We want a rotary stand for glass pipettes, for teaching and water-testing labs. They rinse dozens a day and leave them lying on paper towels, where they roll, chip and stay wet. The stand should hold at least 85 upright, tip down, so they drain and dry, and let people turn the size they want to the front. Barrels are 5 to 11 mm across, but at least 20 places must take 14 mm ones. Tips are 2.5 to 6 mm, lengths 270 to 360 mm. Reckon on 20 g and 0.2 ml of rinse water each. The water stays off the bench until someone empties it.

One finger should turn it full, with no more than 1.5 N at the edge, and it should stay where it's left. Leave 80 mm of the shortest pipette to take hold of. Glass ends are hard to see, so the stand itself should reach higher than the tallest one. It gets 260 mm of bench and is stored under a shelf at 520 mm. Keep it under 0.5 kg empty. It mustn't topple on a 10 degree slope with one side filled, or break when a hand leans on the upper edge with 20 N. People will pick it up full by the top, so no joint may let go.

It has to come apart by hand for washing in detergent, 70% ethanol or dilute bleach, and survive the autoclave at 121 °C. We expect to sell 20,000 a year and want to make and pack it for 6 euros.

# The design

**What the glass asks for**

I plan for 98 places, which gives room above the 85 asked. At 20 g each a full stand carries 1.96 kg, or about 20 N, and sheds 98 × 0.2 = 19.6 ml of water. The other loads are a 20 N hand on the upper edge, half the places filled on one side, and a lift by the top. The autoclave and bleach rule out plain steel, and 6 euros leaves little for bearings or fasteners.

**What turns and what stands still**

The whole stand could turn on a ring under its base. A plain ring at 100 mm radius would need 23 N × 0.3 × 100 / 115 = 6 N at the base's edge, four times the limit. A ball ring would cure that, but it adds cost and holds wash water.

So the base and a central post stand still, and a rotor turns round the post. The rotor is a drain tray below and a guide disc above, joined by a sleeve. Both discs have to turn together, or the tips would drag across the tray.

The tray's hub rests on a narrow ring on the base's boss, 20 to 22 mm across. With 21.4 N on it and friction of 0.3, the edge force is 21.4 × 0.3 × 10.5 / 89 = 0.76 N. The same friction keeps the rotor where it is left, so there is no detent.

Sideways, the rotor runs on the 19 mm post in two 20 mm holes, one in each disc, 178 mm apart. The 1 mm of play lets it tilt by about 0.3 degrees.

**Ninety-eight cells in four rings**

The guide disc is 178 mm across and has rings of 15, 22, 24 and 37 cells. Without the inner ring only 83 places would remain. The smallest cells pass a 12.0 mm circle, and the 24 cells of the third ring pass 15.3 mm. The centre is closed, because there is no trough below it.

The disc's height is a compromise. Its underside is about 166 mm above the trough bottoms, where a 5 mm pipette in one of the smaller cells can shift about 8 mm and so leans about 3 degrees. At half that height the lean would double. Higher up, too little of a 270 mm pipette would show; here about 94 mm does.

A hand on the edge bends the webs between the cells, most of all toward the hub. The grid is therefore about 5 mm deep next to the band and 10 mm at the centre. Strength in bending goes with the square of the depth, so an even 6 mm would have 2.8 times the stress at the hub. I estimate 23 MPa under 20 N, which is near enough to the yield of polypropylene to need a test.

**Troughs that drain any tip**

A closed cup for each pipette would have to line up with its cell and would hold water round the tip. Instead the tray has four V troughs that run all round, 15 mm deep, with 1.6 mm slots in their bottoms. The slopes centre the tip. The narrowest tip is 2.5 mm, so it can't pass, and its opening stays over the slot.

Low bridges tie the trough walls together and divide the slots into 14, 21, 24 and 35. In three of the rings these counts differ from the cells, so some cells stand over a bridge. Each bridge has a ridged top that sheds the tip into a slot; the pipette then leans about a degree more.

**Keeping the water off the bench**

Drops fall onto a cone that slopes away from the boss, and collect behind a bead 7 mm above the cone's foot. On a level bench 3 mm would do: the pool would be a triangle 22.7 mm wide and 3 mm deep at a mean radius of 103 mm, or 2π × 103 × 34 mm² = 22 ml. But a tilt of 1 degree is 3.9 mm across the gutter, more than that depth. The 7 mm bead leaves 7 − 3.9 = 3.1 mm even on the high side, and holds about 109 ml on the level. There is no outlet; the rotor is lifted off and the base is tipped out.

The base is 230 mm wide, which keeps the stand upright without ballast. With one half filled, the pipettes' centre of mass is about 40 mm off the axis and, for the longest, 217 mm up. Even without the stand's own weight it tips only at atan((115 − 40) / 217) = 19 degrees. A 200 mm base would tip at atan((100 − 40) / 217) = 15 degrees, which leaves less for pipettes that lean downhill.

**Joints that part by hand**

Everything is polypropylene, which takes the washes and 121 °C. Glue hardly holds on it, and threads would need unscrewing cores in the moulds. A straight press fit fails on tolerance: the moulded sockets vary by 0.1 mm each way, while the fits need only 0.03 to 0.045 mm of interference.

The three joints between tubes and mouldings are therefore self-holding tapers of 1 in 20 on the diameter. An error of 0.1 mm moves the tube by 2 mm along its axis and the grip stays. Each tapered end has at least 3 mm of room beyond it, so a joint that has crept can be pushed home again. In the widest socket 2 mm of that is already used, and the last 1 mm takes up 0.05 mm of creep on the diameter, little more than the interference itself. Whether that is enough over many washes has to be tested on sockets at that limit; if not, the sockets and the sleeve's notches must be deeper. A key in each disc's hub enters a notch in the sleeve and drives it if a taper slips.

**A post taller than the glass**

The longest pipette ends about 400 mm above the bench. The post reaches 465 mm, between the glass and the shelf. It is a 19 mm tube with a 2 mm wall. A 5 N push at its top gives 5 × 440 / 394 = 5.6 MPa at the socket, which is harmless, but the top moves about 28 mm.

**Three moulds and two sawn tubes**

At 20,000 a year, injection moulding suits the base, tray and guide disc. All three leave simple two-part moulds without slides. The base's cone is about 2.4 mm thick and its ribs 1.5 mm or less, so that its upper face shows little sink. The two discs fill from a diaphragm across the hub, which is then drilled out to leave the bearing hole. The base's sprue is drilled away too, and the 6 mm hole vents the post and drains the socket.

Moulding the post would need a fourth mould with a slender core over 450 mm long. The cost aim decides against it: post and sleeve are sawn from extruded tube and tapered where they are pushed in, and the sleeve gets its two notches.

The only bought part is a ribbed plug whose rounded head closes the post. It has to be polypropylene, since the usual polyethylene softens in the autoclave.

**Putting it together**

1. The plug is pressed into the post.
2. The post is pushed into the base.
3. The sleeve is pushed into the tray, notch over key.
4. The guide disc is pushed onto the sleeve, hub down.
5. The rotor is lowered over the post onto the boss.

**Check against the brief**

- Places: met, 98, of which 24 take 14 mm barrels. The smallest cell passes 12.0 mm.
- Tips: met, slots 1.6 mm wide.
- Rinse water: met by calculation up to a tilt of 1 degree, where the gutter is still 3.1 mm deep on the high side and so holds over 22 ml against 19.6 ml. On a steeper slope it holds less.
- Turning: met by calculation, 0.76 N; friction of 0.5 would still give 1.3 N.
- Staying where it is left: met on a level bench. With one half filled, friction gives 11 × 0.3 × 10.5 = 35 N mm, which holds up to a slope of about 5 degrees.
- Hold on the shortest pipette: met, about 94 mm.
- Taller than the glass: met, by about 65 mm.
- Space: met, 230 mm across and 465 mm high, at most 467 mm as the post's taper seats. The rotor needs 435 mm of lift, so the stand has to come out from under the shelf first.
- Mass: met, about 0.3 kg.
- Slope: met by calculation, about 19 degrees, or 17 with the pipettes leaning downhill.
- Hand on the edge: to be tested.
- Lift by the top: missed. If someone lifts by the guide disc, only weight keeps the rotor down and the base stays behind. By the post, a full stand pulls on the post's joint with about 23 N, and I estimate a hold of 60 to 80 N when fresh. That takes a push of about 100 N; after a wash, a third of it would leave only 20 to 27 N. Before release the post needs a positive lock in the boss, and the rotor a stop on the post that is set by hand close above the guide disc, since three tapers at 2 mm each can shift the disc by 6 mm and a wide gap would let the sleeve's joints part. Both must come off by hand and hold in a test on a full stand. Still to be worked out are how the lock takes up the post's 2 mm of scatter each way without slack, and how the stop holds a full stand on a smooth post yet comes off quickly whenever the base is emptied. The model has neither of them yet.
- Apart by hand: to be tested, with an estimated pull of 60 to 80 N.
- Washing and autoclave: the material suits both; repeated cycles are to be tested. The stand goes into the autoclave empty and taken apart, or the tapers relax.
- Cost: not costed, and the post's lock and the rotor's stop will add to it. Parts, moulds, assembly and packing have to be priced against the 6 euros before release. One plastic, three moulds without slides, sawn tubes and no bearing, screws or ballast serve it.

design.py (build123d, millimetres) builds the pieces and their assembly, and ends with product, the parts list, where each made piece names the folder of its shop programs. Its other words: bodies: what moves as one, the first standing still; joins: how the copies of a body hold; joints: a tree, each at 0 in the pose drawn; flexible: thin and springy; stops: copies that meet at the end of a range; order: each copy with the way it comes from, and how far; show: about six seconds of the product at work; comes_out: pulls right out; carries: the load of its use; yearly: how many are made in a year; spec: the ratings, loads, sizes and flows of such a product; tolerances: datums, sizes and fits that matter, by piece.

FILE: design.py
"""Rotary pipette stand: a drain tray and a guide disc on a sleeve turn round a fixed post."""
from math import radians, tan

from build123d import *


HEIGHT = 465
DRAFT = tan(radians(1))
WALL = 2
EDGE = 0.3

# Push fits: self-holding tapers that bear all round, and go together and come apart by hand
TAPER, TAPER_L = 1 / 20, 20  # on the diameter
POST_PRESS, SLEEVE_PRESS = 0.03, 0.045  # interference on the diameter after a push of about 100 N
SOCKET_TOL = 0.1  # each way on a moulded socket's diameter
DRAW = 3  # room for a tube to go deeper, which takes up scatter and creep
GRIP = 18  # of the sleeve in the guide disc's hub
KEY_W, KEY_L, KEY_DRAFT = 3.8, 4, 0.5  # a key in each hub drives the sleeve by a notch
NOTCH_W = 4
NOTCH_L = KEY_L + DRAW + NOTCH_W / 2

# Tubes
POST_D, POST_L = 19, 456.5
POST_BORE = 15
SLEEVE_D, SLEEVE_L = 24, 166
SLEEVE_BORE = 20

# Ribbed end plug for tube 19 x 2
PLUG_HEAD, PLUG_R = 1, 0.8  # the head is the post's rounded top
PLUG_STEM_D, PLUG_L, PLUG_WALL = 12.6, 11, 1.2
FINS, FIN_D, FIN_W, FIN_PITCH = 4, 15.4, 0.6, 2.4  # thin fins that give to the raw bore

# Base
BASE_D, BASE_WALL = 230, 2.5
BEAD_TOP, BEAD_W, BEAD_R = 14, 4, 1.5  # keeps the rinse water in on a bench 1 degree out of level
CONE_FOOT, CONE_TOP = 7, 20
BOSS_D, BOSS_TOP = 25, 30.5
THRUST_D, BOSS_CHAMFER = 22, 2
MOUTH_D, MOUTH_L = 20, 6
ROOT_R, UNDER_R = 0.5, 0.8
POST_Z = HEIGHT - PLUG_HEAD - POST_L
SOCKET_FLOOR = POST_Z - DRAW
VENT_D = 6  # vents the post, and drains the empty socket after washing
RIBS, RIB_W, RIB_DRAFT, RIB_Z = 8, 1.5, 0.5, SOCKET_FLOOR - WALL

# Hubs of tray and guide disc
HUB_D, JOURNAL_D = 28, 20
SHOULDER = 2  # floor of the sleeve's socket

# Drain tray; heights from the bottom of the troughs
TRAY_D, TRAY_H, RIM_W, RIM_LAND = 179, 16, 3, 0.5
SLOTS = (14, 21, 24, 35)
FIRST_WEB = -90  # one bridge and one guide web of each ring face the front
TROUGH_R = (35, 50, 65, 78.5)
CREST_R, CREST_H, CREST_W = (43, 58, 73), 15, 0.8
GROOVE_R, GROOVE_H, GROOVE_W = (43, 58, 72.5), 10.5, 1  # coring under the crests, its depth
FOOT_W, SLOT_W = 4.8, 1.6
BRIDGE_W, BRIDGE_H, BRIDGE_DRAFT = 2, 3, 2
ROOF_H, ROOF_ANGLE = 1, 35  # sheds tips and drops into the slots
DECK_D, DECK_UNDER_D, DECK_WALL = 56, 54, 2.5
HUB_DROP, HUB_END_R, HUB_ROOT_D = 3.5, 1.5, 28.6
PAD_D, PAD_H, PAD_R, PAD_ANGLE = 10, 0.4, 20, 22

# Guide disc; heights from the top of its band
GUIDE_D, BAND_H, BAND_LIP, GUIDE_HUB_L = 178, 6, 1, 23
CROWN = 4  # the grid deepens toward the hub, to bear a knock on the rim
RING_R, RING_W = (25, 42, 56.5, 74), 1.8
PLACES = (15, 22, 24, 37)  # cells over the four troughs, for 12 mm barrels and 15 mm in the third ring
WEB_W = (2.4, 2.1, 1.7, 1.6)  # between the cells, at the underside
CELL_DRAFT, CELL_R = (2, 2, 2, 3), 1  # cells widen upward as a lead-in
SPOKES, SPOKE_W = PLACES[0], 1.2  # ribs under the closed centre, in line with the first webs

TRAY_Z = BOSS_TOP + HUB_DROP
SLEEVE_Z = BOSS_TOP + SHOULDER + DRAW
GUIDE_Z = SLEEVE_Z + SLEEVE_L - GRIP + GUIDE_HUB_L
LIFT, PIPETTE_LIFT = HEIGHT - BOSS_TOP, GUIDE_Z - TRAY_Z


def corners(sketch, *points):
    """The sketch's vertices at these points."""
    return [sketch.vertices().sort_by_distance((*p, 0))[0] for p in points]


def taper_r(d, z):
    """The radius of a tube's taper, z from its end."""
    return (d - (TAPER_L - z) * TAPER) / 2


def spigot(d):
    """The chamfered, tapered end of a tube as (r, z)."""
    return [(taper_r(d, EDGE) - EDGE, 0), (taper_r(d, EDGE), EDGE), (d / 2, TAPER_L)]


def socket(d, floor, mouth, keyed=False):
    """The room for a tube whose end lies at z = 0; a key rises from its floor on the +x side."""
    with BuildPart(mode=Mode.PRIVATE) as room:
        with BuildSketch(Plane.XZ):
            Polygon((0, floor), (taper_r(d, floor), floor), (taper_r(d, mouth), mouth), (0, mouth), align=None)
        revolve(axis=Axis.Z)
        if keyed:
            with BuildSketch(Plane.XY.offset(floor)):
                with Locations(((JOURNAL_D + EDGE) / 2, 0)):
                    Rectangle(KEY_W, KEY_W, align=(Align.MIN, Align.CENTER))
            extrude(amount=KEY_L - floor, taper=KEY_DRAFT, mode=Mode.SUBTRACT)
    return room.part


def make_base():
    r, boss = BASE_D / 2, BOSS_D / 2
    cone = [(r - BEAD_W, CONE_FOOT), (boss, CONE_TOP)]
    bead = [(r - BEAD_TOP * DRAFT, BEAD_TOP), (r - BEAD_W + EDGE, BEAD_TOP)]
    under = [(boss, CONE_TOP - BASE_WALL), (r - WALL - CONE_FOOT * DRAFT, CONE_FOOT - BASE_WALL)]
    neck, step = BOSS_TOP - BOSS_CHAMFER, BOSS_TOP - MOUTH_L
    with BuildPart() as base:
        # Radial ribs from socket to skirt, trimmed to the cone
        with BuildSketch(Plane((0, 0, CONE_TOP), z_dir=(0, 0, -1))):
            with PolarLocations((r + boss - BASE_WALL) / 2, RIBS):
                Rectangle(r - boss, RIB_W)
        extrude(amount=CONE_TOP - RIB_Z, taper=RIB_DRAFT)
        with BuildSketch(Plane.XZ):
            Polygon((0, CONE_TOP), (r, CONE_FOOT - WALL), (r, BOSS_TOP), (0, BOSS_TOP), align=None)
        revolve(axis=Axis.Z, mode=Mode.SUBTRACT)
        # Cone with skirt, drip bead and boss
        with BuildSketch(Plane.XZ) as section:
            Polygon((0, RIB_Z), (boss - CONE_TOP * DRAFT, RIB_Z), *under, (r - WALL, 0), (r, 0), *bead, *cone,
                    (boss - (neck - CONE_TOP) * DRAFT, neck), (THRUST_D / 2, BOSS_TOP), (MOUTH_D / 2, BOSS_TOP),
                    (MOUTH_D / 2 - MOUTH_L * DRAFT, step), (0, step), align=None)
            fillet(corners(section, *bead), BEAD_R)
            fillet(corners(section, *cone), ROOT_R)
            fillet(corners(section, *under), UNDER_R)
        revolve(axis=Axis.Z)
        add(Location((0, 0, POST_Z)) * socket(POST_D - POST_PRESS, -DRAW, step - POST_Z), mode=Mode.SUBTRACT)
        Hole(VENT_D / 2)
    return base.part


def make_post():
    bore = POST_BORE / 2
    with BuildPart() as post:
        with BuildSketch(Plane.XZ):
            Polygon((bore, 0), *spigot(POST_D), (POST_D / 2, POST_L), (bore, POST_L), align=None)
        revolve(axis=Axis.Z)
    return post.part


def make_post_plug():
    with BuildPart() as plug:
        with BuildSketch():
            Circle(POST_D / 2)
        extrude(amount=PLUG_HEAD)
        fillet(plug.edges().sort_by(Axis.Z)[-1], PLUG_R)
        with BuildSketch():
            Circle(PLUG_STEM_D / 2)
        extrude(amount=-PLUG_L)
        with BuildSketch(*(Plane.XY.offset(-FIN_PITCH * (k + 1)) for k in range(FINS))):
            Circle(FIN_D / 2)
        extrude(amount=FIN_W)
        with BuildSketch():
            Circle(PLUG_STEM_D / 2 - PLUG_WALL)
        extrude(amount=-PLUG_L, mode=Mode.SUBTRACT)
    return plug.part


def make_sleeve():
    bore, end = SLEEVE_BORE / 2, spigot(SLEEVE_D)
    with BuildPart() as sleeve:
        with BuildSketch(Plane.XZ):
            Polygon((bore, 0), *end, *((r, SLEEVE_L - z) for r, z in reversed(end)), (bore, SLEEVE_L), align=None)
        revolve(axis=Axis.Z)
        # One notch in each end, in line
        with BuildSketch(Plane.YZ):
            with Locations((0, 0), (0, SLEEVE_L)):
                SlotOverall(2 * NOTCH_L, NOTCH_W, rotation=90)
        extrude(amount=SLEEVE_D, mode=Mode.SUBTRACT)
    return sleeve.part


def tray_underside():
    """The tray's corrugated underside as (r, z), from the end of the hub to the rim."""
    deck = CREST_H - DECK_WALL
    feet = [(r + side * FOOT_W / 2, 0) for r in TROUGH_R for side in (-1, 1)]
    grooves = [(r + side * GROOVE_W / 2, GROOVE_H) for r in GROOVE_R for side in (-1, 1)]
    return [(HUB_D / 2 - (deck + HUB_DROP) * DRAFT, -HUB_DROP), (HUB_ROOT_D / 2, deck), (DECK_UNDER_D / 2, deck),
            *sorted(feet + grooves), (TRAY_D / 2, TRAY_H - RIM_LAND)]


def make_drain_tray():
    r, journal, seat, under = TRAY_D / 2, JOURNAL_D / 2, SLEEVE_Z - TRAY_Z, tray_underside()
    inner_lips = [DECK_D / 2, *(crest + CREST_W / 2 for crest in CREST_R)]
    outer_lips = [*(crest - CREST_W / 2 for crest in CREST_R), r - RIM_W]
    with BuildPart() as bridge:
        with BuildSketch():
            Rectangle(2 * FOOT_W, BRIDGE_W)
        extrude(amount=BRIDGE_H, taper=BRIDGE_DRAFT)
        extrude(bridge.faces().sort_by(Axis.Z)[-1], ROOF_H, taper=ROOF_ANGLE)
    with BuildPart() as tray:
        with BuildSketch(Plane.XZ) as section:
            Polygon(*under, (r, TRAY_H), (r - RIM_W + EDGE, TRAY_H), (r - RIM_W, CREST_H),
                    (journal, CREST_H), (journal, -HUB_DROP), align=None)
            fillet(corners(section, under[0]), HUB_END_R)
            fillet(corners(section, under[1], under[2]), ROOT_R)
        revolve(axis=Axis.Z)
        add(Location((0, 0, seat)) * socket(SLEEVE_D - SLEEVE_PRESS, -DRAW, CREST_H - seat, keyed=True),
            mode=Mode.SUBTRACT)
        # Four V troughs, open below; low ridged bridges tie their walls between the drain slots
        with BuildPart(mode=Mode.SUBTRACT):
            with BuildSketch(Plane.XZ):
                for mid, inner, outer in zip(TROUGH_R, inner_lips, outer_lips):
                    Polygon((mid - SLOT_W / 2, 0), (mid + SLOT_W / 2, 0), (outer, CREST_H), (inner, CREST_H), align=None)
            revolve(axis=Axis.Z)
            for mid, count in zip(TROUGH_R, SLOTS):
                with PolarLocations(mid, count, start_angle=FIRST_WEB):
                    add(bridge.part, mode=Mode.SUBTRACT)
        with BuildSketch(Plane.XY.offset(CREST_H)):
            with PolarLocations(PAD_R, 2, start_angle=PAD_ANGLE):
                Circle(PAD_D / 2)
        extrude(amount=PAD_H)
    return tray.part


def cell(inner, outer, count, web, height, flare):
    """One of a ring of openings from radius inner to outer, between webs; its first web lies along +x."""
    with BuildPart(mode=Mode.PRIVATE) as opening:
        with BuildSketch() as throat:
            with BuildLine():
                near = CenterArc((0, 0), inner - web / 2, 0, 360 / count)
                far = CenterArc((0, 0), outer + web / 2, 0, 360 / count)
                Line(near @ 0, far @ 0)
                Line(near @ 1, far @ 1)
            make_face()
            offset(amount=-web / 2, kind=Kind.INTERSECTION)
            fillet(throat.vertices(), CELL_R)
        extrude(amount=height)
        draft(opening.faces().filter_by(Plane.XY, reverse=True), Plane.XY, -flare)
    return Location((0, 0, -BAND_H)) * opening.part


def grid_underside():
    """The underside of the outer webs as (r, z): they rise toward the band, whose lip stands below them."""
    band = GUIDE_D / 2 - RING_W
    return [(RING_R[-1], -BAND_H), (band + EDGE / 2, BAND_LIP - BAND_H), (band + EDGE, -BAND_H)]


def make_guide_disc():
    r, hub, journal, seat = GUIDE_D / 2, HUB_D / 2, JOURNAL_D / 2, GRIP - GUIDE_HUB_L
    band, depth = r - RING_W, BAND_H + CROWN
    inners = [ring + RING_W / 2 for ring in RING_R]
    centre, *outers = [*(ring - RING_W / 2 for ring in RING_R), band]
    with BuildPart() as disc:
        # Crowned plate with its hub and band
        with BuildSketch(Plane.XZ) as section:
            Polygon((journal, CROWN), (journal, -GUIDE_HUB_L), (hub - (GUIDE_HUB_L - BAND_H) * DRAFT, -GUIDE_HUB_L),
                    (hub, -BAND_H), *grid_underside(), (r, -BAND_H), (r - BAND_H * DRAFT, 0), (RING_R[0], CROWN),
                    align=None)
            fillet(corners(section, (r, 0)), ROOT_R)
        revolve(axis=Axis.Z)
        room = socket(SLEEVE_D - SLEEVE_PRESS, seat + SHOULDER - CROWN, GRIP, keyed=True)
        add(Location((0, 0, seat), (180, 0, 0)) * room, mode=Mode.SUBTRACT)
        # The closed centre is cored from below
        pocket = cell(HUB_ROOT_D / 2, centre, SPOKES, SPOKE_W, depth - WALL, -RIB_DRAFT)
        with PolarLocations(0, SPOKES, start_angle=FIRST_WEB):
            add(pocket, mode=Mode.SUBTRACT)
        # A ring of cells over each trough
        for inner, outer, count, web, flare in zip(inners, outers, PLACES, WEB_W, CELL_DRAFT):
            opening = cell(inner, outer, count, web, depth, flare)
            with PolarLocations(0, count, start_angle=FIRST_WEB):
                add(opening, mode=Mode.SUBTRACT)
    return disc.part


if __name__ == "__main__":
    assembly = Compound(children=[
        Location((0, 0, 0)) * make_base(),  # Base-1
        Location((0, 0, POST_Z)) * make_post(),  # Post-1
        Location((0, 0, POST_Z + POST_L)) * make_post_plug(),  # Post plug-1
        Location((0, 0, TRAY_Z)) * make_drain_tray(),  # Drain tray-1
        Location((0, 0, SLEEVE_Z)) * make_sleeve(),  # Sleeve-1
        Location((0, 0, GUIDE_Z)) * make_guide_disc(),  # Guide disc-1
    ])

RED, BLUE, UP = "#ee2229 plastic", "#2f4090 plastic", [0, 0, 1]
CELL_AT = [0, TROUGH_R[-1], GUIDE_Z]
SLEEVE_AT = [0, -SLEEVE_D / 2, SLEEVE_Z + SLEEVE_L / 2]
BEAD_AT = [0, -BASE_D / 2, BEAD_TOP / 2]
product = {
    "name": f"Rotary pipette stand, {sum(PLACES)} places",
    "yearly": 20000,
    "pieces": {
        "Base": {"folder": "base", "material": "PP", "finish": RED},
        "Post": {"folder": "post", "material": "PP", "finish": BLUE},
        "Post plug": {"bought": "ribbed tube end plug, flat head, for tube dia. 19 x 2", "material": "PP",
                      "finish": BLUE, "grams": 0.8, "flexible": True},
        "Drain tray": {"folder": "drain_tray", "material": "PP", "finish": RED},
        "Sleeve": {"folder": "sleeve", "material": "PP", "finish": BLUE},
        "Guide disc": {"folder": "guide_disc", "material": "PP", "finish": RED},
    },
    "bodies": {"frame": ["Base-1", "Post-1", "Post plug-1"], "carousel": ["Drain tray-1", "Sleeve-1", "Guide disc-1"]},
    "joins": [["Post-1", "Base-1", "press"], ["Post plug-1", "Post-1", "press"],
              ["Sleeve-1", "Drain tray-1", "press"], ["Sleeve-1", "Guide disc-1", "press"]],
    # The carousel turns all round on the boss, and lifts off the post for cleaning
    "joints": [{"name": "carousel", "type": "turn-slide", "on": "frame", "moves": "carousel", "at": [0, 0, BOSS_TOP],
                "axis": UP, "range": {"slide": [0, LIFT]}, "comes_out": True}],
    "stops": [{"joint": "carousel.slide", "at": 0, "between": ["Drain tray-1", "Base-1"]}],
    "carries": [{"on": ["Drain tray-1"], "newtons": 20}],  # 2 kg of glass pipettes
    "tolerances": {piece: {"features": [{"at": [0, 0, z], "size": [-SOCKET_TOL, SOCKET_TOL]}]}  # the three sockets
                   for piece, z in (("Base", BOSS_TOP / 2), ("Drain tray", TRAY_H / 2), ("Guide disc", -GUIDE_HUB_L / 2))},
    "order": [
        {"put": ["Base-1"]},
        {"group": "post", "steps": [{"put": ["Post-1"]}, {"put": ["Post plug-1"], "from": UP, "travel": 2 * PLUG_L}]},
        {"put": ["@post"], "from": UP, "travel": BOSS_TOP},
        {"group": "carousel", "steps": [{"put": ["Drain tray-1"]},
                                        {"put": ["Sleeve-1"], "from": UP, "travel": 2 * TRAY_H},
                                        {"put": ["Guide disc-1"], "from": UP, "travel": 2 * GUIDE_HUB_L}]},
        {"put": ["@carousel"], "from": UP, "travel": HEIGHT},
    ],
    "show": [{"move": {"carousel.turn": 360}, "seconds": 4}, {"move": {"carousel.turn": 240}, "seconds": 2}],
    "spec": {
        "size": [BASE_D, BASE_D, HEIGHT],
        "mates": [],  # cells and troughs take pipettes of any make and follow no standard
        "wetted": ["Drain tray-1", "Guide disc-1", "Base-1", "Sleeve-1", "Post-1", "Post plug-1"],
        "meets": ["water", "ethanol", "bleach", "autoclave"],
        "range_c": [5, 121],  # autoclaved empty and taken apart
        "celsius": [5, 121],
        "use": "indoor, wet",
        # Curves are those of the empty stand; a full one turns with 45 to 70 N mm and weighs 23 N
        "acts": [
            {"act": "put pipette in", "mate": "serological pipette", "at": CELL_AT, "hold": "Base-1",
             "by": ["weight"], "curve": [[0, -0.2], [PIPETTE_LIFT, -0.2]], "source": "worked"},
            {"act": "turn carousel", "joint": "carousel.turn", "from": 0, "to": 180, "grip": "Guide disc-1",
             "at": [0, -GUIDE_D / 2, GUIDE_Z - BAND_H / 2], "hold": "Base-1", "by": [["Drain tray-1", "Base-1"]],
             "curve": [[0, 0], [1, 4.2], [5, 3], [180, 3]], "source": "worked"},
            {"act": "take pipette out", "mate": "serological pipette", "at": CELL_AT, "hold": "Base-1",
             "by": ["weight"], "curve": [[0, 0], [1, 0.2], [PIPETTE_LIFT, 0.2]], "source": "worked"},
            {"act": "lift carousel off", "joint": "carousel.slide", "from": 0, "to": LIFT, "grip": "Sleeve-1",
             "at": SLEEVE_AT, "hold": "Base-1", "by": ["weight"],
             "curve": [[0, 0], [1, 1.4], [LIFT, 1.4]], "source": "worked"},
            # The weight of base and post in N over the tilt, without the wrist's moment
            {"act": "pour off drips", "grip": "Base-1", "at": BEAD_AT, "by": ["weight"],
             "curve": [[0, 0], [1, 1.7], [90, 1.6]], "source": "worked"},
            {"act": "put carousel back", "joint": "carousel.slide", "from": LIFT, "to": 0, "grip": "Sleeve-1",
             "at": SLEEVE_AT, "hold": "Base-1", "by": ["weight"],
             "curve": [[LIFT, -1.4], [0, -1.4]], "source": "worked"},
            {"act": "lift", "grip": "Base-1", "at": BEAD_AT, "by": ["weight"],
             "curve": [[0, 0], [1, 3], [100, 3]], "source": "worked"},
        ],
    },
}
